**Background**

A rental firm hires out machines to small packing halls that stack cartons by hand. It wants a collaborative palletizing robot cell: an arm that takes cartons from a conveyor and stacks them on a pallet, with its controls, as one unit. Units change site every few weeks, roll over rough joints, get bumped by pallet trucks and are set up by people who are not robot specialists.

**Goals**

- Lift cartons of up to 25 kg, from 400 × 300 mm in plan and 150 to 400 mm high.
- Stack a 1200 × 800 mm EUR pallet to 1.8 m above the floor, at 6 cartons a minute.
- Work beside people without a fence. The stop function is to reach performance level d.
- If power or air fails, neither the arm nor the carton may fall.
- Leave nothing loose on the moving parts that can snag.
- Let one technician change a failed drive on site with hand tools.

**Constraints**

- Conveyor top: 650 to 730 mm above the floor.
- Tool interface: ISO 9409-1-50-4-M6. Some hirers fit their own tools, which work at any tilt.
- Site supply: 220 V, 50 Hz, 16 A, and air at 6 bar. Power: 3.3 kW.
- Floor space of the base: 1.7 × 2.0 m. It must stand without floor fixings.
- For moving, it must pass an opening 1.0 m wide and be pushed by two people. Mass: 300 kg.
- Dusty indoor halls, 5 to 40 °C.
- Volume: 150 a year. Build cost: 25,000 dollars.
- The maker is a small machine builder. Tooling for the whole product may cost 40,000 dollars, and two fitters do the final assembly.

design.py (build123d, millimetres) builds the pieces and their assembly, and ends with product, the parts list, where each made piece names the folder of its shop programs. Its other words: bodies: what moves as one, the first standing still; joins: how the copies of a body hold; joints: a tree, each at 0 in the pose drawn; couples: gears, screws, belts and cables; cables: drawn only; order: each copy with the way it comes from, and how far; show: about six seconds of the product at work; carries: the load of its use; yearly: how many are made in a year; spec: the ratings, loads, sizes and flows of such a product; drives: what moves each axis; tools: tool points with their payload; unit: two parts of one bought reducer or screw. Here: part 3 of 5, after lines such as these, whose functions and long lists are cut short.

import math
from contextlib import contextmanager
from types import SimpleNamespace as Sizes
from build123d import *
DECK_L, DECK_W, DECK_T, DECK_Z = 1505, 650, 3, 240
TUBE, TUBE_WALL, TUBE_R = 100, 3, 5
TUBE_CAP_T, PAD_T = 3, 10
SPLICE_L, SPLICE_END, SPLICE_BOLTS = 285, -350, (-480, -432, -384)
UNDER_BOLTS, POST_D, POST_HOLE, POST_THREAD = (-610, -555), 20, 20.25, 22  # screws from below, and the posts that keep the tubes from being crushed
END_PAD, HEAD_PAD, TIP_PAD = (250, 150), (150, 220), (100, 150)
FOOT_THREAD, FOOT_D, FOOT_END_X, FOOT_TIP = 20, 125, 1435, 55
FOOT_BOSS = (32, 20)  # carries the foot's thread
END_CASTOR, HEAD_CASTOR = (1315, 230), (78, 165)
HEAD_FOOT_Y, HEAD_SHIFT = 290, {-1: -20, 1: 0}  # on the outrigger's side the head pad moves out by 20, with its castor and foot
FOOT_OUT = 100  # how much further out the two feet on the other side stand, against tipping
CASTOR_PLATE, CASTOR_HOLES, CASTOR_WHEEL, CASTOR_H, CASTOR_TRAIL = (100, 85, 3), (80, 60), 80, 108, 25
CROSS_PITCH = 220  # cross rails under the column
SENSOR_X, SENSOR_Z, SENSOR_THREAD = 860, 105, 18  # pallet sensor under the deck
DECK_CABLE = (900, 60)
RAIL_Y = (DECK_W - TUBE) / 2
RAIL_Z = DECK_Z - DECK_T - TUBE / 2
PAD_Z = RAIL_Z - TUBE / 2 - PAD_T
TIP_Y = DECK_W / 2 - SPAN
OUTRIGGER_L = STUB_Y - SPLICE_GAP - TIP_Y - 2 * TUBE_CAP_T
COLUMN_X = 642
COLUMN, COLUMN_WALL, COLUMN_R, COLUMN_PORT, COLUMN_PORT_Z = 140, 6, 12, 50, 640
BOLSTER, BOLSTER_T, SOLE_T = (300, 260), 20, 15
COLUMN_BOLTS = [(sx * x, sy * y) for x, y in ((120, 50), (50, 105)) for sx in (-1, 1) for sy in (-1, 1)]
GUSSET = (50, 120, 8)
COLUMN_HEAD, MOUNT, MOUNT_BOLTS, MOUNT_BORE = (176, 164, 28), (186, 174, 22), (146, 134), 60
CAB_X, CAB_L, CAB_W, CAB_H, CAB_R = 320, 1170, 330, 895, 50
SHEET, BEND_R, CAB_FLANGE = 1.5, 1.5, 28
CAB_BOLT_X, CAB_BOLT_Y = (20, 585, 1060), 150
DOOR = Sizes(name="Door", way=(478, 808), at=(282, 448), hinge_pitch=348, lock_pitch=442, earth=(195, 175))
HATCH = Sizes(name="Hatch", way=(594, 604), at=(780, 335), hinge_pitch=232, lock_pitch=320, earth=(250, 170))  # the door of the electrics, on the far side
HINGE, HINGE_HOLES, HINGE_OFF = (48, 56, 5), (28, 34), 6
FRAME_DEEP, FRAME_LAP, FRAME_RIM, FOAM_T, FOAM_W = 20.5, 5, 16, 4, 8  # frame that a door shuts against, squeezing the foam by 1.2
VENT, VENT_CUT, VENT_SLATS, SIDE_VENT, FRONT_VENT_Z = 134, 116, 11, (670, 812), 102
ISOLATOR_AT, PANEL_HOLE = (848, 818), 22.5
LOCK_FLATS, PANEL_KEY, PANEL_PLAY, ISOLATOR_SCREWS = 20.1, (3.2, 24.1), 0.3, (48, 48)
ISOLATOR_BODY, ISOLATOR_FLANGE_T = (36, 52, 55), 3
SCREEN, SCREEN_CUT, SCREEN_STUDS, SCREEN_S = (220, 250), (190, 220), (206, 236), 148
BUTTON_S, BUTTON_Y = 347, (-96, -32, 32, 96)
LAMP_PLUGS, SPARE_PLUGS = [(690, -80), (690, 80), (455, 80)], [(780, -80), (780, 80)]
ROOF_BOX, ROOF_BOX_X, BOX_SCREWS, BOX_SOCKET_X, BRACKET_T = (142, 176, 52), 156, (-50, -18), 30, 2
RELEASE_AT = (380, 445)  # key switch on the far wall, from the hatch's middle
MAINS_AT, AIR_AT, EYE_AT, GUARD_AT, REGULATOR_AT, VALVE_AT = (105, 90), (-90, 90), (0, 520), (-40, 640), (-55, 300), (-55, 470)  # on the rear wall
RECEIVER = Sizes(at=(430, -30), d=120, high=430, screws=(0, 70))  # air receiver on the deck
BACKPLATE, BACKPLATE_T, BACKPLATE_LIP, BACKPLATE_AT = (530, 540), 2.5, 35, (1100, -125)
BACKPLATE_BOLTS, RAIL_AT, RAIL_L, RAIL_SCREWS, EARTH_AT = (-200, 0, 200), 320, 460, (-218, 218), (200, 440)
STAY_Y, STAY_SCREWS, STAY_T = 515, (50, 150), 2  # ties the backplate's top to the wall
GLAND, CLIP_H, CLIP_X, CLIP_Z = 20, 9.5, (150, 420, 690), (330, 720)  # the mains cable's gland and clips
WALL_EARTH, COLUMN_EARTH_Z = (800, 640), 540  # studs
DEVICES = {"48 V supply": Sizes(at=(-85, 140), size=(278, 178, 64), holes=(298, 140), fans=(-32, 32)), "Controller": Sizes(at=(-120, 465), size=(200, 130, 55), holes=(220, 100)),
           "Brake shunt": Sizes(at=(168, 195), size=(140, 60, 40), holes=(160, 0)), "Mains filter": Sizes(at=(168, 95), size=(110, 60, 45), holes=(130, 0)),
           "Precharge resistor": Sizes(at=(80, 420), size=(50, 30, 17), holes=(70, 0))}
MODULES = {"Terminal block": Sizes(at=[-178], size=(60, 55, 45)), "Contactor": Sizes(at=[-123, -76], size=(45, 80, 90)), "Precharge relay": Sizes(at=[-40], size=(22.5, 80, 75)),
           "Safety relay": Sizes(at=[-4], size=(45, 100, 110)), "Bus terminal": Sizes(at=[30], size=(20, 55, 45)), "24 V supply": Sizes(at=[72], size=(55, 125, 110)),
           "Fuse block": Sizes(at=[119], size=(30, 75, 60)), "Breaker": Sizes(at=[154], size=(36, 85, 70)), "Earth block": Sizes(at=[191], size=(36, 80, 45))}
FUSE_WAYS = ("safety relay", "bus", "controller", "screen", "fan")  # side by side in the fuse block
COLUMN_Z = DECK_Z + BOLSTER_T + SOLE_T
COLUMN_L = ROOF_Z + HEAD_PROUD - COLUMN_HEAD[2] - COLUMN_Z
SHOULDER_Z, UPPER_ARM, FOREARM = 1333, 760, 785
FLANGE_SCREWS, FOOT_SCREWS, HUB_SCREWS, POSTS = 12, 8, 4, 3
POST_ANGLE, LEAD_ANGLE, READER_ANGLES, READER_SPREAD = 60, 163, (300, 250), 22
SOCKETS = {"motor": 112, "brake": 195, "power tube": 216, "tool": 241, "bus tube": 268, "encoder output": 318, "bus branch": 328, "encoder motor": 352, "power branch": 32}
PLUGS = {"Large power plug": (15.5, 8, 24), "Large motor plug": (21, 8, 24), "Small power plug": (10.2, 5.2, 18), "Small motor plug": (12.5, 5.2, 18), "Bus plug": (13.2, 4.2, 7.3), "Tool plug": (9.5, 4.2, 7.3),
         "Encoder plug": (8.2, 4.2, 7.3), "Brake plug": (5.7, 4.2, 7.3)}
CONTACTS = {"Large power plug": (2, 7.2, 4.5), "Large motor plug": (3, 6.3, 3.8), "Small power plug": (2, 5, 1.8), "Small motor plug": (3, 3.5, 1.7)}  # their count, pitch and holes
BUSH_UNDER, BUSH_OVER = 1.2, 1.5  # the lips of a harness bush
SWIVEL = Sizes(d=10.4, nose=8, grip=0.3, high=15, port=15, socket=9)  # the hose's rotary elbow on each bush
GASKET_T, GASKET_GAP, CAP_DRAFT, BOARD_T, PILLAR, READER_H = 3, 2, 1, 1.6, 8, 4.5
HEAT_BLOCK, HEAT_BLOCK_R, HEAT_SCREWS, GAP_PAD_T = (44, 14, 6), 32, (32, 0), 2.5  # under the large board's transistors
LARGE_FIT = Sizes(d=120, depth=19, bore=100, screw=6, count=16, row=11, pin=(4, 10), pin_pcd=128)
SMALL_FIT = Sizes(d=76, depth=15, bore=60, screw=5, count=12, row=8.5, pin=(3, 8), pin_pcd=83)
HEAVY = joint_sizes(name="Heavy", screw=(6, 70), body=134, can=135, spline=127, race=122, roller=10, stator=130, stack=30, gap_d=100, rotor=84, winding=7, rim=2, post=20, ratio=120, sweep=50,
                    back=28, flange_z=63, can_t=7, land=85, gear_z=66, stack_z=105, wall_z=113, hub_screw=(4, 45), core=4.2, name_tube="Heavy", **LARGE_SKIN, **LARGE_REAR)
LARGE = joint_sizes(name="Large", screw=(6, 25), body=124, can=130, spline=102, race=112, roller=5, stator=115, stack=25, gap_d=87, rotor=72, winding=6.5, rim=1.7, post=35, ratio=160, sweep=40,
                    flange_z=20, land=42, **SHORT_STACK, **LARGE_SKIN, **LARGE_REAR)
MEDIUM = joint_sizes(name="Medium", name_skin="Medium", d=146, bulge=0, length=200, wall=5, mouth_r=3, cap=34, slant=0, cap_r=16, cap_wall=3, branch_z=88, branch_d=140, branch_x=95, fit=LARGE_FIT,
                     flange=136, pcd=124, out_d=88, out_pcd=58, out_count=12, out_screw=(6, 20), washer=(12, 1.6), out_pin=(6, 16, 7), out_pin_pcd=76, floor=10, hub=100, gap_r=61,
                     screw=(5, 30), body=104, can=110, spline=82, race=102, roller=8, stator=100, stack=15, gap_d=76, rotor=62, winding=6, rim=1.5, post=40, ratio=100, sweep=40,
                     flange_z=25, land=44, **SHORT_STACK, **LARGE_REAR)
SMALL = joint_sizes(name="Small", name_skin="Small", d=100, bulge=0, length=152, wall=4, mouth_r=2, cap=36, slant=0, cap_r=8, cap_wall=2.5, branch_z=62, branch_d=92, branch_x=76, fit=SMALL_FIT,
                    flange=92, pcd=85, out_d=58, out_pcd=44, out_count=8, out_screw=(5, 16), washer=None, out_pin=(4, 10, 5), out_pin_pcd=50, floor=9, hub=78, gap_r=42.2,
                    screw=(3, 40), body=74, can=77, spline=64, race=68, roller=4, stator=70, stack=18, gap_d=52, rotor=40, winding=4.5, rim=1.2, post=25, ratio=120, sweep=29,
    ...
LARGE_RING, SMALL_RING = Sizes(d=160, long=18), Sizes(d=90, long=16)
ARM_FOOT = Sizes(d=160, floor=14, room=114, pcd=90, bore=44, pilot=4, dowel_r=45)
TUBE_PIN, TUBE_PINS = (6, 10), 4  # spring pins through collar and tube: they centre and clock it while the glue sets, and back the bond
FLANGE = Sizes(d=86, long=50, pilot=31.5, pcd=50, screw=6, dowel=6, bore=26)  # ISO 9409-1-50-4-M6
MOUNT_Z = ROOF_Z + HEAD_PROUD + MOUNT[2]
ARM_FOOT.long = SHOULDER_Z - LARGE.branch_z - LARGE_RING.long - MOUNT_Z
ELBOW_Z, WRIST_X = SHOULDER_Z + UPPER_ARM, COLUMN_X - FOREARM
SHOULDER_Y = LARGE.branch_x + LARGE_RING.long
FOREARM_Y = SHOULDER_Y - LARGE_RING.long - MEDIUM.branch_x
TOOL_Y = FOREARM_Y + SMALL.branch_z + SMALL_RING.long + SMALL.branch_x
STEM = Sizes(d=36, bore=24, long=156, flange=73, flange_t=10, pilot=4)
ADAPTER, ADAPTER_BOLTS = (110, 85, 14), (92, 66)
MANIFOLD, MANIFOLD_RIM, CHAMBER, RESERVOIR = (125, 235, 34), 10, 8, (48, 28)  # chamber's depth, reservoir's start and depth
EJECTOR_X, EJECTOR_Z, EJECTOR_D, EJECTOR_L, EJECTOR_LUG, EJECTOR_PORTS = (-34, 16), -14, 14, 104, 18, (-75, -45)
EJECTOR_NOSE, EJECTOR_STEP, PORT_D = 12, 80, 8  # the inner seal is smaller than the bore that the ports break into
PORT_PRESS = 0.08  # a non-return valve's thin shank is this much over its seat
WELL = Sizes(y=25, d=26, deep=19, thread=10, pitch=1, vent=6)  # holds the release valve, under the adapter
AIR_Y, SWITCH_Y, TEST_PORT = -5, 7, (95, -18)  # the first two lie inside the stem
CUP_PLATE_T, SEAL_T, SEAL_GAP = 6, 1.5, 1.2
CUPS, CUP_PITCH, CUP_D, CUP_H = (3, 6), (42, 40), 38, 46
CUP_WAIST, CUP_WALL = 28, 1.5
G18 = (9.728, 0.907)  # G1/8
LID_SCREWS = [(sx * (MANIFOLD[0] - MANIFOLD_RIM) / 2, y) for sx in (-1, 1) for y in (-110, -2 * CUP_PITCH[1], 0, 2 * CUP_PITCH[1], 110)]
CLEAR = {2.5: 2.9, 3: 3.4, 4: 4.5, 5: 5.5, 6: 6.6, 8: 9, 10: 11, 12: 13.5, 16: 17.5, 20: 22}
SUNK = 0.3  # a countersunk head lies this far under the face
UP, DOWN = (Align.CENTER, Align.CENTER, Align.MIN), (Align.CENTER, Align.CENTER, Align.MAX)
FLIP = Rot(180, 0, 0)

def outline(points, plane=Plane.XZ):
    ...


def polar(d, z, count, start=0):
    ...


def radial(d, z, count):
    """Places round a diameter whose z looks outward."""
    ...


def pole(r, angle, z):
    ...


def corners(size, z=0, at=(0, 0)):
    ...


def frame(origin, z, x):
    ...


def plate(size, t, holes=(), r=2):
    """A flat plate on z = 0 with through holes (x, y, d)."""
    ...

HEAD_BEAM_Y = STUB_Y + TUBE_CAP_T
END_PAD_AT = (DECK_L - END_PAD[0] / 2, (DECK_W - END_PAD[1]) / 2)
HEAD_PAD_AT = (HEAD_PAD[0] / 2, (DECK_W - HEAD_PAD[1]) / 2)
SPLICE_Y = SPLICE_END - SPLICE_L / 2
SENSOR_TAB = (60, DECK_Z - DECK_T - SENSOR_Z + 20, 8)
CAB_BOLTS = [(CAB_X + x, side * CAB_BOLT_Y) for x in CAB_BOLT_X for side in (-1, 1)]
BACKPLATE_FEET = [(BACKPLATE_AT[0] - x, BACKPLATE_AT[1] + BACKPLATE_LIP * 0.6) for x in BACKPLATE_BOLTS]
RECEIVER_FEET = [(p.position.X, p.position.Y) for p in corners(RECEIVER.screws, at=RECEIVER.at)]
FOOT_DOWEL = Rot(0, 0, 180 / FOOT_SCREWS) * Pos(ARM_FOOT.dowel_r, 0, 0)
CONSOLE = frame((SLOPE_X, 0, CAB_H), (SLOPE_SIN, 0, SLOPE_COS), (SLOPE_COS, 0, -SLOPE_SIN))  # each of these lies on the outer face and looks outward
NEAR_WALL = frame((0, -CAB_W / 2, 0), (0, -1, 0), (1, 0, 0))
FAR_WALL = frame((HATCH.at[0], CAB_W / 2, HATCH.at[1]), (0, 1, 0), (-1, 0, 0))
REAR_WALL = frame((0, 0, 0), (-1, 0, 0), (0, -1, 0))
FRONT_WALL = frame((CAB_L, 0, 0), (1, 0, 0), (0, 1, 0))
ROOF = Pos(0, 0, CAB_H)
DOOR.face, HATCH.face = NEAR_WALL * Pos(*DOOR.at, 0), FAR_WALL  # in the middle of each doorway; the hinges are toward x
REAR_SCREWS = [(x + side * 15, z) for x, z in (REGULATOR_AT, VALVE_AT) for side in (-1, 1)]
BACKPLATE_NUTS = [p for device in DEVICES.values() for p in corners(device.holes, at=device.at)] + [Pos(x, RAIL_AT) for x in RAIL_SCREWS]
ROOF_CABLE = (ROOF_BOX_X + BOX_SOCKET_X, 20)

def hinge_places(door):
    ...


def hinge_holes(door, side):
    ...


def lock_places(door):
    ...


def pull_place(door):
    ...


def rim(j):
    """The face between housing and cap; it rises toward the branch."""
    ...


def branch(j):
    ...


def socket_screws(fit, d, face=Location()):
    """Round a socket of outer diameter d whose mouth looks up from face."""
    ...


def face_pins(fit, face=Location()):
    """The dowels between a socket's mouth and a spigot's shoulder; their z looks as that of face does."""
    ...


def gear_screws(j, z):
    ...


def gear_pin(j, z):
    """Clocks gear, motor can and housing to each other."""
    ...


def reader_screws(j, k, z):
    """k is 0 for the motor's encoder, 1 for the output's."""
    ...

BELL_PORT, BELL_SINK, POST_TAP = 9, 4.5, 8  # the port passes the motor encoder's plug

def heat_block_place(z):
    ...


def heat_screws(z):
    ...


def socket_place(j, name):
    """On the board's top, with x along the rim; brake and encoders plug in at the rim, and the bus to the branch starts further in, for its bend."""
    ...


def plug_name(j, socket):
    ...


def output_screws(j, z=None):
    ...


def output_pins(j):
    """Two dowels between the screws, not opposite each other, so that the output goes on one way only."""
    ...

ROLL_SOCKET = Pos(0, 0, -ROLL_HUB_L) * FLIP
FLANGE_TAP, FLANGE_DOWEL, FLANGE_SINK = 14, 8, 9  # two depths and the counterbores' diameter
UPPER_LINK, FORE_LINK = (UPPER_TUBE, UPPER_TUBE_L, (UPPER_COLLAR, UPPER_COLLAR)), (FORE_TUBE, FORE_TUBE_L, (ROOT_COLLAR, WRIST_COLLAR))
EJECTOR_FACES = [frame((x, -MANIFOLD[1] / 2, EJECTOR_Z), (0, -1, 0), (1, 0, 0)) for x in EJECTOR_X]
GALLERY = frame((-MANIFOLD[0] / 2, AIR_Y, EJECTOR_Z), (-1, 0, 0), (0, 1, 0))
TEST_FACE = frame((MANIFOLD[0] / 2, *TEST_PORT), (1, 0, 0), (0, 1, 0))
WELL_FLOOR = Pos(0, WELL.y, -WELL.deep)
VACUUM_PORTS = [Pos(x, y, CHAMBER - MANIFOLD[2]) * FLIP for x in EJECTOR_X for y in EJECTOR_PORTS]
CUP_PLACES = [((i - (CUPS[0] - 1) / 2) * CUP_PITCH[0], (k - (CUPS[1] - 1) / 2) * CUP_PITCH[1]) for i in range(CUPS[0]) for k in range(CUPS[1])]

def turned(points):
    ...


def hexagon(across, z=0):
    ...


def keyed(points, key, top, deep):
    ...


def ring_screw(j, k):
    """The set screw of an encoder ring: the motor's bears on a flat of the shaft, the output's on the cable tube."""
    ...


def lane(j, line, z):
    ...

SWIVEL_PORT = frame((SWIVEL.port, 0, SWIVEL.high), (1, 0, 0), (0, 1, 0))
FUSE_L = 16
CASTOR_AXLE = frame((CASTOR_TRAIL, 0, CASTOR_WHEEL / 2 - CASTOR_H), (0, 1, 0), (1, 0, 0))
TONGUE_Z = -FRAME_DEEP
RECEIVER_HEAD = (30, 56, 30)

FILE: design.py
def make_receiver():
    r, shoulder = RECEIVER.d / 2, RECEIVER.high - RECEIVER_HEAD[2]
    with BuildPart() as vessel:
        Cylinder(r, shoulder, align=UP)
        fillet(vessel.edges().group_by(Axis.Z)[-1], 25)
        with Locations((0, 0, shoulder)):
            Box(*RECEIVER_HEAD, align=UP)  # non-return valve, safety valve and pressure switch
        with Locations(*corners(RECEIVER.screws)):
            Cylinder(4, 14, align=UP, mode=Mode.SUBTRACT)
    return vessel.part


def make_device(device):
    wide, high, deep = device.size
    with BuildPart() as case:
        add(plate((wide + 36, high), 2, [(p.position.X, p.position.Y, CLEAR[4]) for p in corners(device.holes)]))
        Box(wide, high, deep, align=UP)
        with Locations((0, 0, deep)):
            with GridLocations(wide / 10, 1, 8, 1):  # cooling slots
                Box(wide / 25, high * 0.6, 3, align=DOWN, mode=Mode.SUBTRACT)
        for y in getattr(device, "fans", ()):
            with Locations(frame((-wide / 2, y, deep / 2), (-1, 0, 0), (0, 1, 0))):
                Cylinder(28, 20, align=DOWN, mode=Mode.SUBTRACT)
                Cylinder(12, 20, align=DOWN)
    return case.part


def make_din_rail():
    with BuildPart() as rail:  # top-hat rail 35 x 7.5, EN 60715
        half = [(13.5, 0), (13.5, 6.5), (17.5, 6.5), (17.5, 7.5), (12.5, 7.5), (12.5, 1)]
        extrude(outline(half + [(-y, z) for y, z in half[::-1]], Plane.YZ), RAIL_L / 2, both=True)
        with Locations(*[(x, 0, 1) for x in RAIL_SCREWS]):
            Hole(CLEAR[4] / 2, 1)
    return rail.part


def make_module(module):
    wide, high, deep = module.size
    half = [(17.5, 7.5), (17.5, 6.5), (15.5, 6.5), (15.5, 4), (high / 2, 4), (high / 2, deep * 0.7), (high * 0.28, deep * 0.7), (high * 0.28, deep)]
    with BuildPart() as case:
        extrude(outline(half + [(-y, z) for y, z in half[::-1]], Plane.YZ), wide / 2, both=True)
    return case.part


def make_cup():
    """A neck, one bulge, a waist and the flared lip."""
    folds = [(7, -10), (CUP_D / 2, -19), (CUP_D / 2, -23), (CUP_WAIST / 2, -32), (CUP_WAIST / 2, -36), (CUP_D / 2, -CUP_H)]
    return turned([(3, -6), (7, -6)] + folds + [(x - CUP_WALL, z) for x, z in folds[:1:-1]] + [(CUP_D / 2 - CUP_WALL, -19.5), (6, -11.5), (3, -11.5)])


def make_cup_nipple():
    with BuildPart() as nipple:
        extrude(hexagon(14), -6)
        Cylinder(G18[0] / 2, CUP_PLATE_T, align=UP)
        Hole(2)
    return nipple.part


def make_ejector():
    """Multi-stage cartridge: air enters at its inner end, vacuum through the waist, exhaust at the flange."""
    r = EJECTOR_D / 2
    with BuildPart() as cartridge:
        with BuildSketch():
            with Locations((EJECTOR_LUG / 2 - 2, 0)):
                SlotOverall(EJECTOR_LUG + 16, 18)
            with Locations((EJECTOR_LUG, 0)):
                Circle(CLEAR[4] / 2, mode=Mode.SUBTRACT)
        extrude(amount=2)
        revolve(outline([(0, 0), (r, 0), (r, -30), (r - 2, -30), (r - 2, -85), (EJECTOR_NOSE / 2, -85), (EJECTOR_NOSE / 2, -EJECTOR_L, 0.8), (0, -EJECTOR_L)]))
        revolve(outline([(0, 2), (5.8, 2), (5.8, -20), (2.5, -60), (0.8, -92), (3, -EJECTOR_L), (0, -EJECTOR_L)]), mode=Mode.SUBTRACT)
        with Locations(*[Pos(0, 0, -MANIFOLD[1] / 2 - y) * Rot(90, 0, 0) for y in EJECTOR_PORTS]):
            Cylinder(1.5, EJECTOR_D, mode=Mode.SUBTRACT)
    return cartridge.part


def make_non_return_valve():
    """Lets air from the chamber to an ejector only; its disc stays undrawn."""
    shank = (PORT_D + PORT_PRESS) / 2
    return turned([(2.5, 1), (5.5, 1), (5.5, 0), (shank, 0), (shank, -4.5, 0.4), (2.5, -4.5)])


def make_release_valve():
    """Shut without current; with it, room air passes from the well into the chamber."""
    with BuildPart() as valve:
        add(keyed([(1.5, -7), (WELL.thread / 2, -7, 0.5), (WELL.thread / 2, 0), (7, 0), (7, 4.5), (10, 4.5), (10, WELL.deep - 1, 1), (0, WELL.deep - 1), (0, 0), (1.5, 0)], 5, WELL.deep - 1, 4))
        with Locations(Pos(0, 0, 2.5) * Rot(0, 90, 0)):
            Cylinder(1.5, 16, mode=Mode.SUBTRACT)
    return valve.part


def make_tool_coupler():
    return turned([(0, -16), (3.5, -16), (5, -10), (5, -0.3), (4, -0.3), (4, 0.3), (5, 0.3), (5, 10), (3.5, 16), (0, 16)])


def make_port_plug():
    return keyed([(0, -7), (G18[0] / 2, -7, 0.5), (G18[0] / 2, 0), (7, 0), (7, 3, 0.8), (0, 3)], 5, 3, 4)


def make_air_fitting():
    with BuildPart() as fitting:
        revolve(outline([(0, -5), (3, -5), (3, 0), (5.2, 0), (5.2, 17, 0.8), (3, 17), (3, 5), (0, 5)]))
        extrude(hexagon(3.5, 5), -10, mode=Mode.SUBTRACT)
    return fitting.part


def make_vacuum_switch():
    with BuildPart() as switch:
        Cylinder(2.5, 5, align=DOWN)
        extrude(hexagon(7), 20)
    return switch.part


def make_hose_union():
    return turned([(3, -16), (5.2, -16, 0.8), (5.2, 16, 0.8), (3, 16), (3, 2), (2, 2), (2, -2), (3, -2)])


def make_cable_clip():
    with BuildPart() as clip:
        add(plate((24, 24), 3))
        with Locations(Pos(0, 0, CLIP_H) * Rot(90, 0, 0)):
            Cylinder(7, 8)
            Cylinder(5, 8, mode=Mode.SUBTRACT)
    return clip.part


STUD_FLANGE, TERMINAL_T, WASHER_T = 0.8, 1, 0.6


def make_earth_stud():
    return turned([(0, 0), (3.25, 0), (3.25, STUD_FLANGE), (2.5, STUD_FLANGE), (2.5, 10, 0.5), (0, 10)])


def make_toothed_washer():
    return turned([(2.65, 0), (5, 0), (5, WASHER_T), (2.65, WASHER_T)])


def make_ring_terminal():
    with BuildPart() as terminal:
        Cylinder(5, TERMINAL_T, align=UP)
        with Locations((0, -10, 0)):
            Box(4, 13, TERMINAL_T, align=UP)
        with Locations((0, -13, 0)):
            Box(5, 7, 4, align=UP)
        Hole(2.65)
    return terminal.part


# ---------------------------------------------------------------- where each copy stands, and the order of assembly

PLACES, BODIES, JOINS, STEPS = {}, {"frame": []}, [], [[]]
OUT, IN = (0, 0, 1), (0, 0, -1)


def turn(place, way):
    return tuple(round(v, 6) for v in (place * Pos(*way)).position - place.position)


def enter(piece, body, place):
    PLACES.setdefault(piece, []).append(place)
    BODIES.setdefault(body, []).append(name := f"{piece}-{len(PLACES[piece])}")
    return name


def join(copies, others, how):
    JOINS.extend([a, b, how] for a in copies for b in others)


def put(piece, places, body="frame", way=OUT, travel=40, via=None, **joins):
    """Copies come in along way, in their own axes; those that come the same way share a step. via gives the stations of a longer way in."""
    steps, names = {}, []
    for place in places if isinstance(places, list) else [places]:
        names.append(enter(piece, body, place))
        if via:
            clear = (place * Pos(Vector(way) * travel)).position
            stations = [place.position, clear, *map(Vector, via(clear))]
            STEPS[-1].append({"put": names[-1:], "path": [[round(v, 3) for v in b - a] for a, b in zip(stations, stations[1:]) if (b - a).length > 1]})
        else:
            steps.setdefault(turn(place, way), []).append(names[-1])
    STEPS[-1] += [{"put": copies, "from": direction, "travel": travel} for direction, copies in steps.items()]
    for how, others in joins.items():
        join(names, others, how)
    return names


def put_unit(parts, place, way=OUT, travel=40, clocked={}):
    """The parts of one bought unit, each on the body that carries it; clocked gives those that stand turned."""
    names = [enter(piece, body, clocked.get(piece, place)) for piece, body in parts.items()]
    STEPS[-1].append({"put": names, "from": turn(place, way), "travel": travel})
    return [[name] for name in names]


def screws(d, length, places, body="frame", kind="Screw", deep=0, via=None):
    return put(f"{kind} M{d}x{length}", places, body, travel=length + deep + 2, via=via)


def sunk_screws(d, length, places, body="frame"):
    return screws(d, length, [at * Pos(0, 0, -SUNK) for at in places], body, "Sunk screw")


def dowels(size, places, body, host, sunk=None):
    """Pressed into host down the z of each place, by half their length or by sunk."""
    d, length = size[:2]
    put(f"Dowel {d}x{length}", [at * Pos(0, 0, -(sunk or length / 2)) for at in places], body, travel=length, press=host)


@contextmanager
def aside(name, way=OUT, travel=40, place=Location(), **move):
    STEPS.append([])
    yield
    steps = STEPS.pop()
    STEPS[-1] += [{"group": name, "steps": steps}, {"put": ["@" + name], **(move or {"from": turn(place, way), "travel": travel})}]


def on(face, points, z=0):
    return [face * Pos(x, y, z) for x, y in points]


def within(place, places):
    return [place * at for at in places]


def behind(face, t=SHEET):
    return face * Pos(0, 0, -t) * FLIP


def earth_point(place, host, body="frame", via=None):
    """A stud welded to bare metal, with the lead's terminal under a locked nut."""
    put("Earth stud", place, body, via=via, weld=host)
    for piece, z in (("Earth terminal", 0), ("Toothed washer", TERMINAL_T), ("Nut M5", TERMINAL_T + WASHER_T)):
        put(piece, place * Pos(0, 0, STUD_FLANGE + z), body, via=via)


BOSS_Z = PAD_Z + PAD_T - FOOT_BOSS[1]
FEET = [at for side, shift in HEAD_SHIFT.items() for at in ((FOOT_END_X, side * RAIL_Y + FOOT_OUT * (side > 0)), (TUBE / 2, side * HEAD_FOOT_Y + shift + FOOT_OUT * (side > 0)))] + [(TUBE / 2, TIP_Y + FOOT_TIP)]
# Each castor's plate, and its fork as it happens to trail; they hang clear while the cell stands on its feet
CASTORS = [(at := Pos(x, side * y + shift, PAD_Z), at * Rot(0, 0, trail)) for (x, y), side, shift, trail in
           ((END_CASTOR, -1, 0, 180), (END_CASTOR, 1, 0, 0), *[(HEAD_CASTOR, side, shift, 180) for side, shift in HEAD_SHIFT.items()])]
COLUMN_STUD = frame((COLUMN_X + COLUMN / 2, 30, COLUMN_Z + COLUMN_EARTH_Z), (1, 0, 0), (0, 1, 0))


def levelling_foot(x, y):
    with aside(f"foot at {x:g}, {y:g}", IN, 60):
        put_unit({"Foot base": "frame", "Foot pad": "frame", "Foot stud": "frame"}, Pos(x, y, 0))
        put("Lock nut M20", Pos(x, y, BOSS_Z - 10), travel=70)


def deck_screws(points):
    """From below, where a straight driver reaches them."""
    screws(8, 16, [Pos(x, y, DECK_Z - DECK_T) * FLIP for x, y in points], kind="Button screw")


def build_base():
    along_y, upright, mirrored = Rot(0, 0, 90), Rot(90, 0, 0), Pos(0, 0, PAD_T) * FLIP
    beam = put("Head beam", Pos(TUBE / 2, HEAD_BEAM_Y, RAIL_Z) * along_y)
    put("Tube cap", [Pos(TUBE / 2, HEAD_BEAM_Y, RAIL_Z) * upright, Pos(TUBE / 2, DECK_W / 2 - TUBE_CAP_T, RAIL_Z) * upright * FLIP], weld=beam)
    put("Splice post", [Pos(TUBE / 2, y, RAIL_Z - TUBE / 2) for y in SPLICE_BOLTS], travel=TUBE + 5, weld=beam)
    sides = put("Side rail", [Pos(TUBE, -RAIL_Y, RAIL_Z), Pos(TUBE, RAIL_Y, RAIL_Z) * FLIP], travel=110, weld=beam)
    end = put("End rail", Pos(DECK_L - TUBE / 2, -DECK_W / 2, RAIL_Z) * along_y, travel=110, weld=sides)
    cross = put("Cross rail", [Pos(COLUMN_X + k * CROSS_PITCH / 2, TUBE - DECK_W / 2, RAIL_Z) * along_y for k in (-1, 1)], travel=110, weld=sides)
    deck = put("Deck plate", Pos(DECK_L / 2, 0, DECK_Z - DECK_T), weld=beam + sides + end + cross)
    put("Bolster", Pos(COLUMN_X, 0, DECK_Z), weld=deck)
    tab = Pos(SENSOR_X, 0, DECK_Z - DECK_T - SENSOR_TAB[1] / 2) * upright
    put("Sensor tab", tab, way=(0, -1, 0), weld=deck)
    pads = []
    for side, rail in zip((-1, 1), sides):
        out, lie, way = (FOOT_OUT, Location(), IN) if side > 0 else (0, mirrored, OUT)
        pads += put("Wide end pad" if out else "End pad", Pos(END_PAD_AT[0], side * (END_PAD_AT[1] + out / 2), PAD_Z) * lie, way=way, weld=[rail] + end)
        pads += put("Wide head pad" if out else "Head pad", Pos(HEAD_PAD_AT[0], side * (HEAD_PAD_AT[1] + out / 2) + HEAD_SHIFT[side], PAD_Z) * lie, way=way, weld=beam)
    for at, under in zip(FEET, pads):
        put("Foot boss", Pos(*at, BOSS_Z), way=IN, weld=[under])
    with aside("outrigger", OUT, 40):
        start = Pos(TUBE / 2, TIP_Y + TUBE_CAP_T, RAIL_Z)
        tube = put("Outrigger", start * along_y)
        put("Tube cap", [start * upright, start * Pos(0, OUTRIGGER_L, 0) * upright * FLIP], weld=tube)
        tip = put("Tip pad", Pos(TUBE / 2, TIP_Y + TIP_PAD[1] / 2, PAD_Z), way=IN, weld=tube)
        put("Foot boss", Pos(*FEET[-1], BOSS_Z), way=IN, weld=tip)
        put("Splice post", [Pos(TUBE / 2, y, RAIL_Z - TUBE / 2) for y in UNDER_BOLTS], travel=TUBE + 5, weld=tube)
        put("Upper splice", Pos(TUBE / 2, SPLICE_Y, DECK_Z - DECK_T), weld=tube)
    sunk_screws(10, 25, [Pos(TUBE / 2, y, DECK_Z - DECK_T + PAD_T) for y in SPLICE_BOLTS])
    put("Lower splice", Pos(TUBE / 2, SPLICE_Y, PAD_Z), way=IN)
    screws(10, 25, [Pos(TUBE / 2, y, PAD_Z) * FLIP for y in SPLICE_BOLTS + UNDER_BOLTS])
    for k, (castor, swivel) in enumerate(CASTORS, 1):
        with aside(f"castor {k}", IN, 10):
            STEPS[-1].append({"put": [enter("Castor plate", "frame", castor), enter("Castor fork", f"swivel {k}", swivel), enter("Castor wheel", f"wheel {k}", swivel * CASTOR_AXLE)]})
        screws(8, 12, [castor * at * FLIP for at in corners(CASTOR_HOLES, -CASTOR_PLATE[2])])
    for x, y in FEET:
        levelling_foot(x, y)
    eye = Pos(SENSOR_X, -SENSOR_TAB[2], SENSOR_Z) * upright
    put("Photo eye", eye, travel=50)
    put("Sensor nut", behind(eye, SENSOR_TAB[2]), travel=50)
    put("Deck grommet", Pos(*DECK_CABLE, DECK_Z), travel=10, snap=deck)
    with aside("column", OUT, 40):
        sole = put("Column sole", Pos(COLUMN_X, 0, DECK_Z + BOLSTER_T))
        column = put("Column", frame((COLUMN_X, 0, COLUMN_Z), (0, 1, 0), (0, 0, 1)), way=(1, 0, 0), weld=sole)
        put("Gusset", [Pos(COLUMN_X, 0, COLUMN_Z) * at * Pos(0, GUSSET[2] / 2, 0) * upright for at in polar(COLUMN, 0, 4)], way=(1, 0, 0), weld=sole + column)
        put("Column head", Pos(COLUMN_X, 0, COLUMN_Z + COLUMN_L), weld=column)
        earth_point(COLUMN_STUD, column)
        put("Column grommet", frame((COLUMN_X, COLUMN / 2, COLUMN_Z + COLUMN_PORT_Z), (0, 1, 0), (1, 0, 0)), travel=12, snap=column)
    screws(16, 30, [Pos(COLUMN_X + x, y, COLUMN_Z) for x, y in COLUMN_BOLTS])
    put("Air receiver", Pos(*RECEIVER.at, DECK_Z))
    deck_screws(RECEIVER_FEET)


CABINET = Pos(CAB_X, 0, DECK_Z)

NEAR, FAR, REAR, FRONT, DESK, TOP = within(CABINET, [NEAR_WALL, FAR_WALL, REAR_WALL, FRONT_WALL, CONSOLE, ROOF])
PANEL = frame((*BACKPLATE_AT, DECK_Z), (0, 1, 0), (-1, 0, 0))
BOX = TOP * Pos(ROOF_BOX_X, 0, ROOF_BOX[2])
SERVICE_SOCKET = BOX * Pos(BOX_SOCKET_X, -ROOF_BOX[1] / 2, -ROOF_BOX[2] / 2) * Rot(90, 0, 0)
REGULATOR, VALVE = [REAR * Pos(*at, -SHEET) * Rot(0, 180, 0) for at in (REGULATOR_AT, VALVE_AT)]
EARTHS = {"backplate": PANEL * Pos(*EARTH_AT, 0), "column": COLUMN_STUD,
          **{name: CABINET * face * Pos(*at, -SHEET) * Rot(0, 180, 0) for name, face, at in (("wall", NEAR_WALL, WALL_EARTH), ("door", DOOR.face, DOOR.earth), ("hatch", HATCH.face, HATCH.earth))}}
CLIPS = [behind(REAR * Pos(MAINS_AT[0], z, 0)) for z in CLIP_Z] + [behind(TOP * Pos(x, -MAINS_AT[0], 0)) * Rot(0, 0, 90) for x in CLIP_X]
for door, word in ((DOOR, "lock"), (HATCH, "hatch lock")):
    door.body, door.place = door.name.lower(), CABINET * door.face
    door.locks = dict(zip((f"lower {word}", f"upper {word}"), on(door.place, lock_places(door))))
DOOR_TILT = 3  # a door goes in with its locks shut: tongues behind the frame first, then the hinge side


def panel_part(piece, face, body="frame", travel=55):
    put(piece, face, body, travel=travel)
    put("Panel nut", behind(face), body, travel=travel)


def from_below(p):
    """Through the open floor, while the cabinet is on the bench."""
    return [(p.X, p.Y, DECK_Z - 100)]


def build_wall(door, side, hood):
    """A side wall with the frame of its door, and the nuts for hinges and deck."""
    with aside(door.body + " wall", (0, side, 0), 45):
        wall = put(door.name + " wall", CABINET, weld=hood)
        put("Clinch nut M5", [behind(at) for at in on(door.place, hinge_holes(door, 1))], travel=10, press=wall)
        put("Clinch nut M8", [Pos(CAB_X + x, side * CAB_BOLT_Y, DECK_Z + SHEET) for x in CAB_BOLT_X], travel=10, press=wall)
        door.frame = put(door.name + " frame", behind(door.place, FRAME_DEEP), weld=wall)
    return wall


def hang(door):
    face, body = door.place, door.body
    pivot, tilted = face * Pos(FRAME_RIM - door.way[0] / 2, 0, -FRAME_DEEP), face * Rot(0, -DOOR_TILT, 0)
    put(door.name + " seal", face * Pos(0, 0, SHEET - FRAME_DEEP), glue=door.frame)
    with aside(body, turn={"at": [round(v, 3) for v in pivot.position], "axis": turn(face, (0, -1, 0)), "angle": DOOR_TILT}, path=[turn(tilted, (12, 0, 0)), turn(face, (0, 0, 45))]):
        leaf = put(door.name, face, body)
        put("Door pull", on(face, [pull_place(door)]), body, travel=20, snap=leaf)
        for lock, at in door.locks.items():
            put_unit({"Lock housing": body, "Lock insert": lock}, at)
            put("Panel nut", behind(at), body)
            put("Lock tongue", at, lock, IN, 10)
            screws(5, 8, [at * Pos(0, 0, TONGUE_Z - 4) * FLIP], lock)
        earth_point(EARTHS[body], leaf, body)
        for at in on(face, hinge_places(door)):
            put_unit({"Wall leaf": "frame", "Door leaf": body}, at)
        sunk_screws(5, 12, on(face, hinge_holes(door, -1), HINGE[2]), body)
        put("Nut M5", [behind(at) for at in on(face, hinge_holes(door, -1))], body, travel=10)
    sunk_screws(5, 12, on(face, hinge_holes(door, 1), HINGE[2]))


def build_cabinet():
    box_screws = [BOX * Pos(x, side * ROOF_BOX[1] / 2, -ROOF_BOX[2] / 2) * Rot(-90 * side, 0, 0) for side in (-1, 1) for x in BOX_SCREWS]
    with aside("cabinet", OUT, CAB_H + 20):
        hood = put("Hood", CABINET)
        near, far = build_wall(DOOR, -1, hood), build_wall(HATCH, 1, hood)
        front = put("Console front", CABINET, way=(0.6, 0, -0.8), travel=150, weld=near + far + hood)
        with aside("stay", OUT, 40, PANEL):
            stay = put("Backplate stay", PANEL, weld=near)
            put("Clinch nut M5", [behind(at, BACKPLATE_T + STAY_T) for at in on(PANEL, [(x, STAY_Y) for x in STAY_SCREWS])], travel=10, press=stay)
        with aside("bracket", OUT, 40):
            bracket = put("Box bracket", TOP * Pos(ROOF_BOX_X, 0, 0), weld=hood)
            put("Clinch nut M4", [behind(at, SHEET + BRACKET_T) for at in box_screws], travel=10, press=bracket)
        earth_point(EARTHS["wall"], near, via=from_below)
        put("Cable clip", CLIPS, travel=10, glue=hood)
        put("Filter fan", on(NEAR, [SIDE_VENT]), travel=50, snap=near)
        put("Filter grille", FRONT * Pos(0, FRONT_VENT_Z, 0), travel=20, snap=front)
        put_unit({"Isolator plate": "frame", "Isolator handle": "isolator"}, NEAR * Pos(*ISOLATOR_AT, 0))
        put("Isolator switch", on(NEAR, [ISOLATOR_AT], -SHEET), way=IN, travel=40, via=from_below)
        screws(4, 10, [behind(NEAR * at, SHEET + ISOLATOR_FLANGE_T) for at in corners(ISOLATOR_SCREWS, at=ISOLATOR_AT)], kind="Button screw", deep=CAB_FLANGE, via=from_below)
        screen = DESK * Pos(SCREEN_S, 0, 0)
        put("Screen glass", screen * Pos(0, 0, 4), travel=5, glue=put("Screen case", screen, travel=45))
        put("Nut M4", [behind(screen * at) for at in corners(SCREEN_STUDS)], travel=12)
        *buttons, stop_button = on(DESK, [(BUTTON_S, y) for y in BUTTON_Y])
        for colour, at in zip(("Blue", "Cyan", "Green"), buttons):
            put_unit({f"{colour} button": "frame", f"{colour} lens": "frame"}, at)
            put("Panel nut", behind(at))
        panel_part("Stop button", stop_button)
        put("Mains gland", on(REAR, [MAINS_AT]), travel=20)
        put("Gland nut", behind(REAR * Pos(*MAINS_AT, 0)), travel=20)
        panel_part("Air inlet", REAR * Pos(*AIR_AT, 0), travel=20)
        panel_part("Service socket", REAR * Pos(*GUARD_AT, 0), travel=22)
        panel_part("Release switch", FAR * Pos(*RELEASE_AT, 0))
        put("Photo eye", on(REAR, [EYE_AT]), travel=50)
        put("Sensor nut", behind(REAR * Pos(*EYE_AT, 0)), travel=50)
        put("Filter regulator", REGULATOR, travel=120, via=from_below)
        put("Solenoid valve", VALVE, travel=120, via=from_below)
        screws(5, 10, on(REAR, REAR_SCREWS), kind="Button screw")
        put("Lamp plug", on(TOP, LAMP_PLUGS), travel=10, snap=hood)
        put("Spare plug", on(TOP, SPARE_PLUGS), travel=10, snap=hood)
        put("Roof grommet", on(TOP, [ROOF_CABLE]), travel=10, snap=hood)
        with aside("roof box", OUT, 45):
            put("Roof box", BOX)
            panel_part("Service socket", SERVICE_SOCKET, travel=22)
        screws(4, 6, box_screws, kind="Button screw")
    deck_screws(CAB_BOLTS)
    with aside("backplate", path=[[0, 0, HATCH.at[1] - BACKPLATE[1] / 2], [0, CAB_W, 0]]):
        back = put("Backplate", PANEL)
        put("Clinch nut M4", [behind(PANEL * at, BACKPLATE_T) for at in BACKPLATE_NUTS], travel=10, press=back)
        put("Clinch nut M8", [Pos(x, y, DECK_Z + BACKPLATE_T) for x, y in BACKPLATE_FEET], travel=10, press=back)
        earth_point(EARTHS["backplate"], back)
    screws(5, 10, on(PANEL, [(x, STAY_Y) for x in STAY_SCREWS]), kind="Button screw")
    deck_screws(BACKPLATE_FEET)
    for name, device in DEVICES.items():
        put(name, on(PANEL, [device.at]), travel=150)
        screws(4, 8, within(PANEL, corners(device.holes, 2, device.at)))
    with aside("rail", OUT, 150, PANEL):
        rail = put("Mounting rail", PANEL * Pos(0, RAIL_AT, 0))
        for name, module in MODULES.items():
            for x in module.at:
                put(name, PANEL * Pos(x, RAIL_AT, 0), way=(1, 0, 0), travel=RAIL_L / 2 - x + 40, clamp=rail)
    screws(4, 8, on(PANEL, [(x, RAIL_AT) for x in RAIL_SCREWS], 1))
    hang(DOOR)
    hang(HATCH)


# Each axis: its sizes, where its housing stands, the body of the housing and that of the output, and how far the output stands turned to meet its link's dowels
AXES = {"J1": Sizes(j=HEAVY, at=frame((COLUMN_X, 0, SHOULDER_Z - LARGE.branch_z), (0, 0, 1), (0, 1, 0)), case="shoulder", out="frame", clock=-90, brake="Base", sense=1, range=[-360, 360], rated=680, peak=1100, speed=120),
        "J2": Sizes(j=HEAVY, at=frame((COLUMN_X, SHOULDER_Y, SHOULDER_Z), (0, 1, 0), (0, 0, 1)), case="upper arm", out="shoulder", clock=0, brake="Heavy", sense=1, range=[-180, 180], rated=680, peak=1100, speed=120),
        "J3": Sizes(j=LARGE, at=frame((COLUMN_X, SHOULDER_Y, ELBOW_Z), (0, 1, 0), (0, 0, -1)), case="upper arm", out="elbow", clock=-90, brake="Large", sense=-1, range=[-70, 250], rated=380, peak=840, speed=120),
        "J4": Sizes(j=MEDIUM, at=frame((COLUMN_X - MEDIUM.branch_z, FOREARM_Y, ELBOW_Z), (1, 0, 0), (0, 1, 0)), case="elbow", out="forearm", clock=0, brake="Large", sense=-1, range=[-360, 360], rated=160, peak=430, speed=180),
        "J5": Sizes(j=SMALL, at=frame((WRIST_X, FOREARM_Y + SMALL.branch_z, ELBOW_Z), (0, -1, 0), (1, 0, 0)), case="forearm", out="wrist", clock=90, brake="Small", sense=-1, range=[-360, 360], rated=87, peak=200, speed=180),
        "J6": Sizes(j=SMALL, at=frame((WRIST_X, TOOL_Y, ELBOW_Z - SMALL.branch_z), (0, 0, 1), (0, -1, 0)), case="wrist", out="tool", clock=0, brake="Small", sense=-1, range=[-360, 360], rated=87, peak=200, speed=180)}


def swivel_place(j):
    return Pos(lane(j, "air", j.board_z + BOARD_T + BUSH_OVER))


def plug_exit(j, socket, toward):
    """Where a lead leaves its plug: those of power and motor at the hood's side, the others at the top."""
    (long, wide, high), at = PLUGS[plug_name(j, socket)], socket_place(j, socket)
    if plug_name(j, socket) not in CONTACTS:
        return (at * Pos(0, 0, high)).position
    x, y, _ = Plane(at).to_local_coords(toward)
    beyond = max(2 * abs(x) / long, 2 * abs(y) / wide)
    return (at * Pos(x / beyond, y / beyond, 0.8 * high)).position


def build_cartridge(name):
    """It comes apart again from the board down: bell and can keep their bonded bearings and draw off tube and shaft, and set screws hold the encoders' rings."""
    axis = AXES[name]
    j, at, case, out, rotor = axis.j, axis.at, axis.case, axis.out, name + " rotor"
    size, rear = j.name, j.name_rear
    lifted = at * Pos(0, 0, 0 if j is SMALL else j.can_z - LARGE.can_z)  # for the parts that J1 to J4 share
    _, flexspline, wave = put_unit({f"{size} gear housing": case, f"{size} flexspline": out, f"{size} wave generator": rotor}, at, clocked={f"{size} flexspline": axis.out_at})
    with aside(name + " shaft", OUT, 10, at):
        shaft = put(f"{size} rotor shaft", at, rotor)
        put(f"{rear} tube seal", at * Pos(0, 0, 0 if j is SMALL else j.input_z - LARGE.input_z), rotor, IN, 10, press=shaft)
    screws(*j.hub_screw, within(at, polar(j.hub_pcd, j.hub_z, HUB_SCREWS, 45)), rotor)
    magnets = put(f"{size} rotor", at, rotor, travel=80, glue=shaft)
    with aside(name + " can", OUT, j.shaft_z, at):
        can = put(f"{size} motor can", at, case)
        dowels(j.gear_pin, [at * gear_pin(j, j.flange_z) * FLIP], case, can, (j.gear_pin[1] + j.can_t) / 2)
        race, inner = put_unit({f"{rear} rotor bearing outer": case, f"{rear} rotor bearing inner": rotor}, at * Pos(0, 0, j.wall_z), IN, 80)
        stator, _ = put_unit({f"{size} stator": case, f"{size} windings": case}, at, IN, 80)
    join(race + stator, can, "glue")
    join(inner, shaft, "press")  # by a sleeve on the inner ring, against a tubular anvil that stands under the wave generator's hub
    put_unit({f"{axis.brake} brake": case, f"{axis.brake} brake disc": rotor}, lifted)
    put_unit({f"{rear} motor encoder ring": rotor, f"{rear} motor encoder reader": case}, lifted, travel=15)
    put("Set screw M2.5x4", at * ring_screw(j, 0), rotor, travel=10)
    screws(2.5, 8, within(at, reader_screws(j, 0, j.brake_z + READER_H)), case)
    carrier = put(f"{rear} tube carrier", at * Pos(0, 0, j.back), out, IN, j.back, glue=flexspline)
    put(f"{j.name_tube} cable tube", at, out, travel=j.tube_z, glue=carrier)
    with aside(name + " bell", OUT, 45, at):
        bell = put(f"{rear} encoder bell", lifted, case)
        outer, _ = put_unit({f"{rear} tube bearing outer": case, f"{rear} tube bearing inner": out}, at * Pos(0, 0, j.bell_z), IN, 40)
    join(outer, bell, "glue")
    screws(*j.brake_screw, within(at, polar(j.brake_pcd, j.top_z - BELL_SINK, POSTS)), case, deep=BELL_SINK)
    put_unit({f"{rear} output encoder ring": out, f"{rear} output encoder reader": case}, lifted, travel=10)
    put("Set screw M2.5x4", at * ring_screw(j, 1), out, travel=10)
    screws(2.5, 10, within(at, reader_screws(j, 1, j.top_z + READER_H)), case)
    if j is not SMALL:
        block = put("Heat block", at * heat_block_place(j.top_z), case, travel=10)
        sunk_screws(3, 10, within(at, heat_screws(j.top_z + HEAT_BLOCK[2])), case)
        put("Gap pad", at * heat_block_place(j.top_z + HEAT_BLOCK[2]), case, travel=10, glue=block)
    put(f"Standoff M3x{PILLAR}", within(at, polar(j.post_pcd, j.top_z, POSTS, POST_ANGLE)), case, travel=10)
    with aside(name + " board", OUT, 10, at):
        board = put(f"{rear} drive board", at * Pos(0, 0, j.board_z), case)
        for socket in SOCKETS:
            if socket != "tool" or j is SMALL:
                put("Bus terminator" if (name, socket) == ("J6", "bus tube") else plug_name(j, socket), at * socket_place(j, socket), case, travel=10, solder=board)
        axis.bush = put(f"{rear} harness bush", at * Pos(0, 0, j.board_z), case, travel=10, snap=board)
    put(f"Standoff M3x{j.post}", within(at, polar(j.post_pcd, j.board_z + BOARD_T, POSTS, POST_ANGLE)), case, travel=10)
    axis.motor, axis.gear = stator + magnets, wave + flexspline


def build_joint(name, output, ring=None):
    """The cartridge is built on the bench, screwed into its housing, sealed, and given its output piece, whose dowels are all pressed in beforehand."""
    axis = AXES[name]
    j, at, case, out = axis.j, axis.at, axis.case, axis.out
    axis.out_at = at * Rot(0, 0, axis.clock)
    shell = put(f"{j.name} housing", at, case)
    with aside(name + " cartridge", IN, j.post_z + 5, at):
        build_cartridge(name)
    screws(*j.screw, [at * p * FLIP for p in gear_screws(j, j.screw_z)], case)
    put(f"{j.name_skin} lip seal", at, case, IN, 10, press=shell)
    with aside(name + " output", IN, 20, at):
        piece = put(output, axis.out_at, out)
        dowels(j.out_pin, within(axis.out_at, output_pins(j)), out, piece, j.out_pin[2])
        if ring:
            dowels(j.fit.pin, [p * FLIP for p in face_pins(j.fit, axis.out_at * Pos(0, 0, -ring.long))], out, piece)
        if output == "Tool flange":
            put("Dowel 6x14", FLANGE_FACE * Pos(FLANGE.pcd / 2, 0, FLANGE_DOWEL - 14.5), out, IN, press=piece)
    screws(*j.out_screw, [axis.out_at * p * FLIP for p in output_screws(j)], out, "Washer screw" if j.washer else "Screw")
    put(f"{j.name_skin} gasket", at * rim(j), case, travel=80, glue=shell)


def close_branch(name):
    axis = AXES[name]
    j = axis.j
    sunk_screws(j.fit.screw, 20 if j.fit is LARGE_FIT else 16, within(axis.at, socket_screws(j.fit, j.branch_d, branch(j))), axis.case)


def build_link(body, ends, collars, tube, link):
    """A tube with a collar bonded and pinned to each end, in a jig."""
    sizes = link[2]
    with aside(body, OUT, 25, ends[0]):
        root = put(collars[0], ends[0], body)
        pipe = put(tube, ends[0] * Pos(0, 0, sizes[0].floor), body, travel=60, glue=root)
        tip = put(collars[1], ends[1], body, IN, 70, glue=pipe)
        for end, c, host in zip(ends, sizes, (root, tip)):
            put("Spring pin", within(end, radial(c.d - 2 * SUNK, c.pin_z, TUBE_PINS)), body, travel=12, press=host + pipe)
            dowels(c.fit.pin, [p * FLIP for p in face_pins(c.fit, end)], body, host)


BRANCHES = {name: axis.at * branch(axis.j) for name, axis in AXES.items()}
FUSE_END = plug_exit(LARGE, "power tube", lane(LARGE, "power", 0))
FUSE_WAY = (lane(LARGE, "power", FUSE_END.Z) - FUSE_END).normalized()
FLANGE_FACE = AXES["J6"].at * Pos(0, 0, -FLANGE.long)
GRIPPER = Pos(WRIST_X, TOOL_Y, ELBOW_Z - SMALL.branch_z - FLANGE.long - STEM.long)
BLOCK = GRIPPER * Pos(0, 0, -ADAPTER[2])
TOOL_UNION, TOOL_COUPLER = FLANGE_FACE * Pos(4.5, 0, 18), FLANGE_FACE * Pos(pole(6.5, 200, 18))  # in the flange's bore: the gripper parts here


def build_arm():
    foot = Pos(COLUMN_X, 0, MOUNT_Z)
    mount = put("Mounting plate", Pos(COLUMN_X, 0, MOUNT_Z - MOUNT[2]))
    screws(12, 25, corners(MOUNT_BOLTS, MOUNT_Z - 13, (COLUMN_X, 0)))
    put("Dowel 8x24", foot * FOOT_DOWEL * Pos(0, 0, -14), press=mount)
    put("Arm foot", foot)
    screws(10, 35, within(foot, polar(ARM_FOOT.pcd, ARM_FOOT.floor, FOOT_SCREWS)))
    with aside("joint 1", OUT, 25):
        build_joint("J1", "Large output ring", LARGE_RING)
    sunk_screws(LARGE_FIT.screw, 30, socket_screws(LARGE_FIT, ARM_FOOT.d, foot * Pos(0, 0, ARM_FOOT.long)))
    with aside("joint 2", (0, 1, 0), 25):
        build_joint("J2", "Large output ring", LARGE_RING)
    close_branch("J1")
    build_link("upper arm", (BRANCHES["J2"], BRANCHES["J3"]), ("Upper collar", "Upper collar"), "Upper arm tube", UPPER_LINK)
    close_branch("J2")
    with aside("joint 3", OUT, 25):
        build_joint("J3", "Large output ring", LARGE_RING)
    close_branch("J3")
    with aside("joint 4", (0, -1, 0), 25):
        build_joint("J4", "Roll hub")
    close_branch("J4")
    build_link("forearm", (AXES["J4"].out_at * ROLL_SOCKET, BRANCHES["J5"]), ("Root collar", "Wrist collar"), "Forearm tube", FORE_LINK)
    sunk_screws(SMALL_FIT.screw, 20, within(AXES["J4"].at, socket_screws(SMALL_FIT, MEDIUM.hub, ROLL_SOCKET)), "forearm")
    with aside("joint 5", (-1, 0, 0), 25):
        build_joint("J5", "Small output ring", SMALL_RING)
    close_branch("J5")
    with aside("joint 6", (0, 1, 0), 25):
        build_joint("J6", "Tool flange")
    close_branch("J6")
    put("Fuse holder", AXES["J3"].at * frame(FUSE_END + FUSE_WAY * (FUSE_L / 2 + 3), FUSE_WAY, FUSE_WAY.cross(Vector(OUT))), "upper arm", (0, -1, 0))
    put("Hose union", TOOL_UNION, "tool", IN)
    put("Tool coupler", TOOL_COUPLER, "tool", IN)
    for axis in AXES.values():
        put("Hose swivel", axis.at * swivel_place(axis.j), axis.case, press=axis.bush)  # pushed onto the threaded hose, then into the bush
        put(f"{axis.j.name_skin} cap", axis.at, axis.case, travel=80)
        screws(3, 8, within(axis.at, polar(axis.j.post_pcd, axis.j.post_z + 3, POSTS, POST_ANGLE)), axis.case, "Button screw", axis.j.length - axis.j.post_z)


def build_gripper():
    put("Stem", FLANGE_FACE, "tool", IN)
    screws(FLANGE.screw, 20, [FLANGE_FACE * at * FLIP for at in polar(FLANGE.pcd, -STEM.flange_t, 4, 45)], "tool")
    put("Adapter", GRIPPER, "tool", IN)
    screws(8, 14, [GRIPPER * at * FLIP for at in polar(FLANGE.pcd, 8.5 - ADAPTER[2], 4, 45)], "tool")
    lid = BLOCK * Pos(0, 0, -MANIFOLD[2] - SEAL_GAP - CUP_PLATE_T)
    with aside("gripper", IN, 30):
        block = put("Manifold", BLOCK, "tool")
        put("Non-return valve", within(BLOCK, VACUUM_PORTS), "tool", travel=15, press=block)
        put("Release valve", BLOCK * WELL_FLOOR, "tool", travel=WELL.deep + 8)
        put("Ejector", within(BLOCK, EJECTOR_FACES), "tool", travel=EJECTOR_L + 5)
        screws(4, 10, [BLOCK * at * Pos(EJECTOR_LUG, 0, 2) for at in EJECTOR_FACES], "tool", "Button screw")
        put("Port plug", within(BLOCK, [GALLERY, TEST_FACE]), "tool", travel=10)
        put("Vacuum switch", BLOCK * Pos(0, SWITCH_Y, 0), "tool", travel=10)
        put("Air fitting", BLOCK * Pos(0, AIR_Y, 0), "tool", travel=10)
        put("Manifold seal", BLOCK * Pos(0, 0, -MANIFOLD[2] - SEAL_T), "tool", IN)
        put("Cup plate", lid, "tool", IN)
        screws(4, 16, [at * FLIP for at in on(lid, LID_SCREWS)], "tool", "Sunk screw")
        for at in on(lid, CUP_PLACES):
            put_unit({"Cup nipple": "tool", "Bellows cup": "tool"}, at, IN, 10)
    screws(6, 16, within(GRIPPER, corners(ADAPTER_BOLTS, -6.5)), "tool", deep=ADAPTER[2])


build_base()
build_cabinet()
build_arm()
build_gripper()


# ---------------------------------------------------------------- cables and hoses

DROPS = {"air": 0, "through": 9, "power": 18, "bus": -12}  # where each line goes down to the branch
LOOKS = {"air": "blue plastic", "through": "orange rubber", "power": "orange rubber", "bus": "grey rubber"}
CABLES = []


def spot(place, x=0, y=0, z=0):
    return (place * Pos(x, y, z)).position


def cable(d, finish, points):
    """Through points (body, place), heading from each one's neighbour to the next, or along a long straight."""
    line = [p for _, p in points]
    steps = [b - a for a, b in zip(line, line[1:])]
    ways = [(u if u.length > 3 * v.length else v if v.length > 3 * u.length else u / u.length**2 + v / v.length**2).normalized() for u, v in zip(steps[:1] + steps, steps + steps[-1:])]
    CABLES.append({"d": d, "finish": finish, "through": [[body, [round(v, 2) for v in p], [round(v, 3) for v in way]] for (body, p), way in zip(points, ways)]})


def bent(corner_points, r):
    """A run from corner to corner with bends of radius r, or as wide as its legs allow."""
    points = [Vector(p) for p in corner_points]
    out = points[:1]
    for a, p, b in zip(points, points[1:], points[2:]):
        u, v = (a - p).normalized(), (b - p).normalized()
        half = math.radians(u.get_angle(v)) / 2
        leg = min(r / math.tan(half), (a - p).length * 0.49, (b - p).length * 0.49)
        out += [p + u * leg, p + (u + v).normalized() * (leg * (1 - math.sin(half)) / math.cos(half)), p + v * leg]
    return out + points[-1:]


def quarter(foot, end, r):
    """From upright at foot, round a quarter circle, and level on to end."""
    way = Vector(end.X - foot.X, end.Y - foot.Y)
    r = min(r, way.length, end.Z - foot.Z)
    arc = [Vector(foot.X, foot.Y, end.Z - r + r * math.sin(t)) + way.normalized() * (r - r * math.cos(t)) for t in map(math.radians, (0, 30, 60, 90))]
    return [foot] * (end.Z - foot.Z > r + 1) + arc[:3] + arc[3:] * (way.length > r + 1) + [end]


def arch(a, b, r):
    """Over from a to b, leaving and arriving upright."""
    top = Vector((a.X + b.X) / 2, (a.Y + b.Y) / 2, max(a.Z, b.Z) + r)
    return quarter(a, top, r) + quarter(b, top, r)[-2::-1]


def hairpin(a, b, way, leg):
    """From a out along way, round a half circle, and back to b."""
    way, half = way.normalized(), (b - a) / 2
    return [a] + [a + half * (1 - math.cos(t)) + way * (leg + half.length * math.sin(t)) for t in map(math.radians, range(0, 181, 45))] + [b]


def lay(axis, points, body=None):
    return [(body or axis.case, spot(axis.at, *p)) for p in points]


def to_plug(j, foot, socket, d):
    end = plug_exit(j, socket, foot)
    return (quarter if plug_name(j, socket) in CONTACTS else arch)(foot, end, 3 * d)


def tube_leg(axis, line, d, socket=None):
    """From the output side up the cable tube and through the bush to a plug; the hose ends in its swivel, and the through pair goes on over the board."""
    j = axis.j
    start = lane(j, line, j.board_z)
    points = lay(axis, [lane(j, line, z) for z in (j.out_z - j.floor - 2, j.out_z + 8, j.stack_z)], axis.out) + lay(axis, [lane(j, line, j.tube_z - 10)])
    if line == "air":
        return points + lay(axis, [spot(swivel_place(j), z=SWIVEL.socket)])
    return points + lay(axis, arch(start, pole(j.gap_r, DROPS[line], j.board_z), 3 * d + 1) if line == "through" else to_plug(j, start, socket or line + " tube", d))


def branch_leg(axis, line, d):
    """From the board down between cartridge and wall, and into the branch."""
    j = axis.j
    down = pole(j.gap_r, DROPS[line], j.board_z)
    if line == "air":
        points = quarter(down, spot(swivel_place(j) * SWIVEL_PORT, z=-SWIVEL.socket), 3 * d)[::-1]
    else:
        points = [] if line == "through" else to_plug(j, down, line + " branch", d)[::-1]
    return lay(axis, points + [Vector(down.X + j.sweep * (1 - math.cos(t)), down.Y * (1 - t / 3), j.branch_z + j.sweep * (1 - math.sin(t))) for t in map(math.radians, (0, 30, 60))])


def link_leg(axis, line):
    j = axis.j
    apart = math.copysign(11, DROPS[line]) * (line != "air")
    return lay(axis, [Vector(j.branch_x + 20, apart, j.branch_z), Vector(j.branch_x + 120, apart, j.branch_z + apart)])


def in_stem(r, start):
    """Two loose turns, which let the gripper hang clear while it is connected."""
    return [("tool", spot(FLANGE_FACE, *pole(r, start + 60 * k, -14 - 9.5 * k))) for k in range(13)]


def terminal(name, k=0, copy=0, across=0):
    """The k-th terminal from the middle of a device's face; on the rail it may lie across from that row."""
    if name in DEVICES:
        device = DEVICES[name]
        return Vector(device.at[0] + 14 * k, device.at[1] + device.size[1] * (0.4 if device.at[1] < RAIL_AT else -0.4), device.size[2])
    module = MODULES[name]
    return Vector(module.at[copy] + across, RAIL_AT + 10 * k, module.size[2])


def fuse_way(name):
    return "Fuse block", 1.5, 0, (FUSE_WAYS.index(name) - (len(FUSE_WAYS) - 1) / 2) * MODULES["Fuse block"].size[0] / len(FUSE_WAYS)


def drop(end, high):
    """The last two corners of a run that lands on a terminal."""
    return [spot(PANEL, end.X, end.Y, high), spot(PANEL, *end)]


def wire(d, finish, corner_points, body="frame"):
    cable(d, finish, [(body, p) for p in bent(corner_points, 4 * d)])
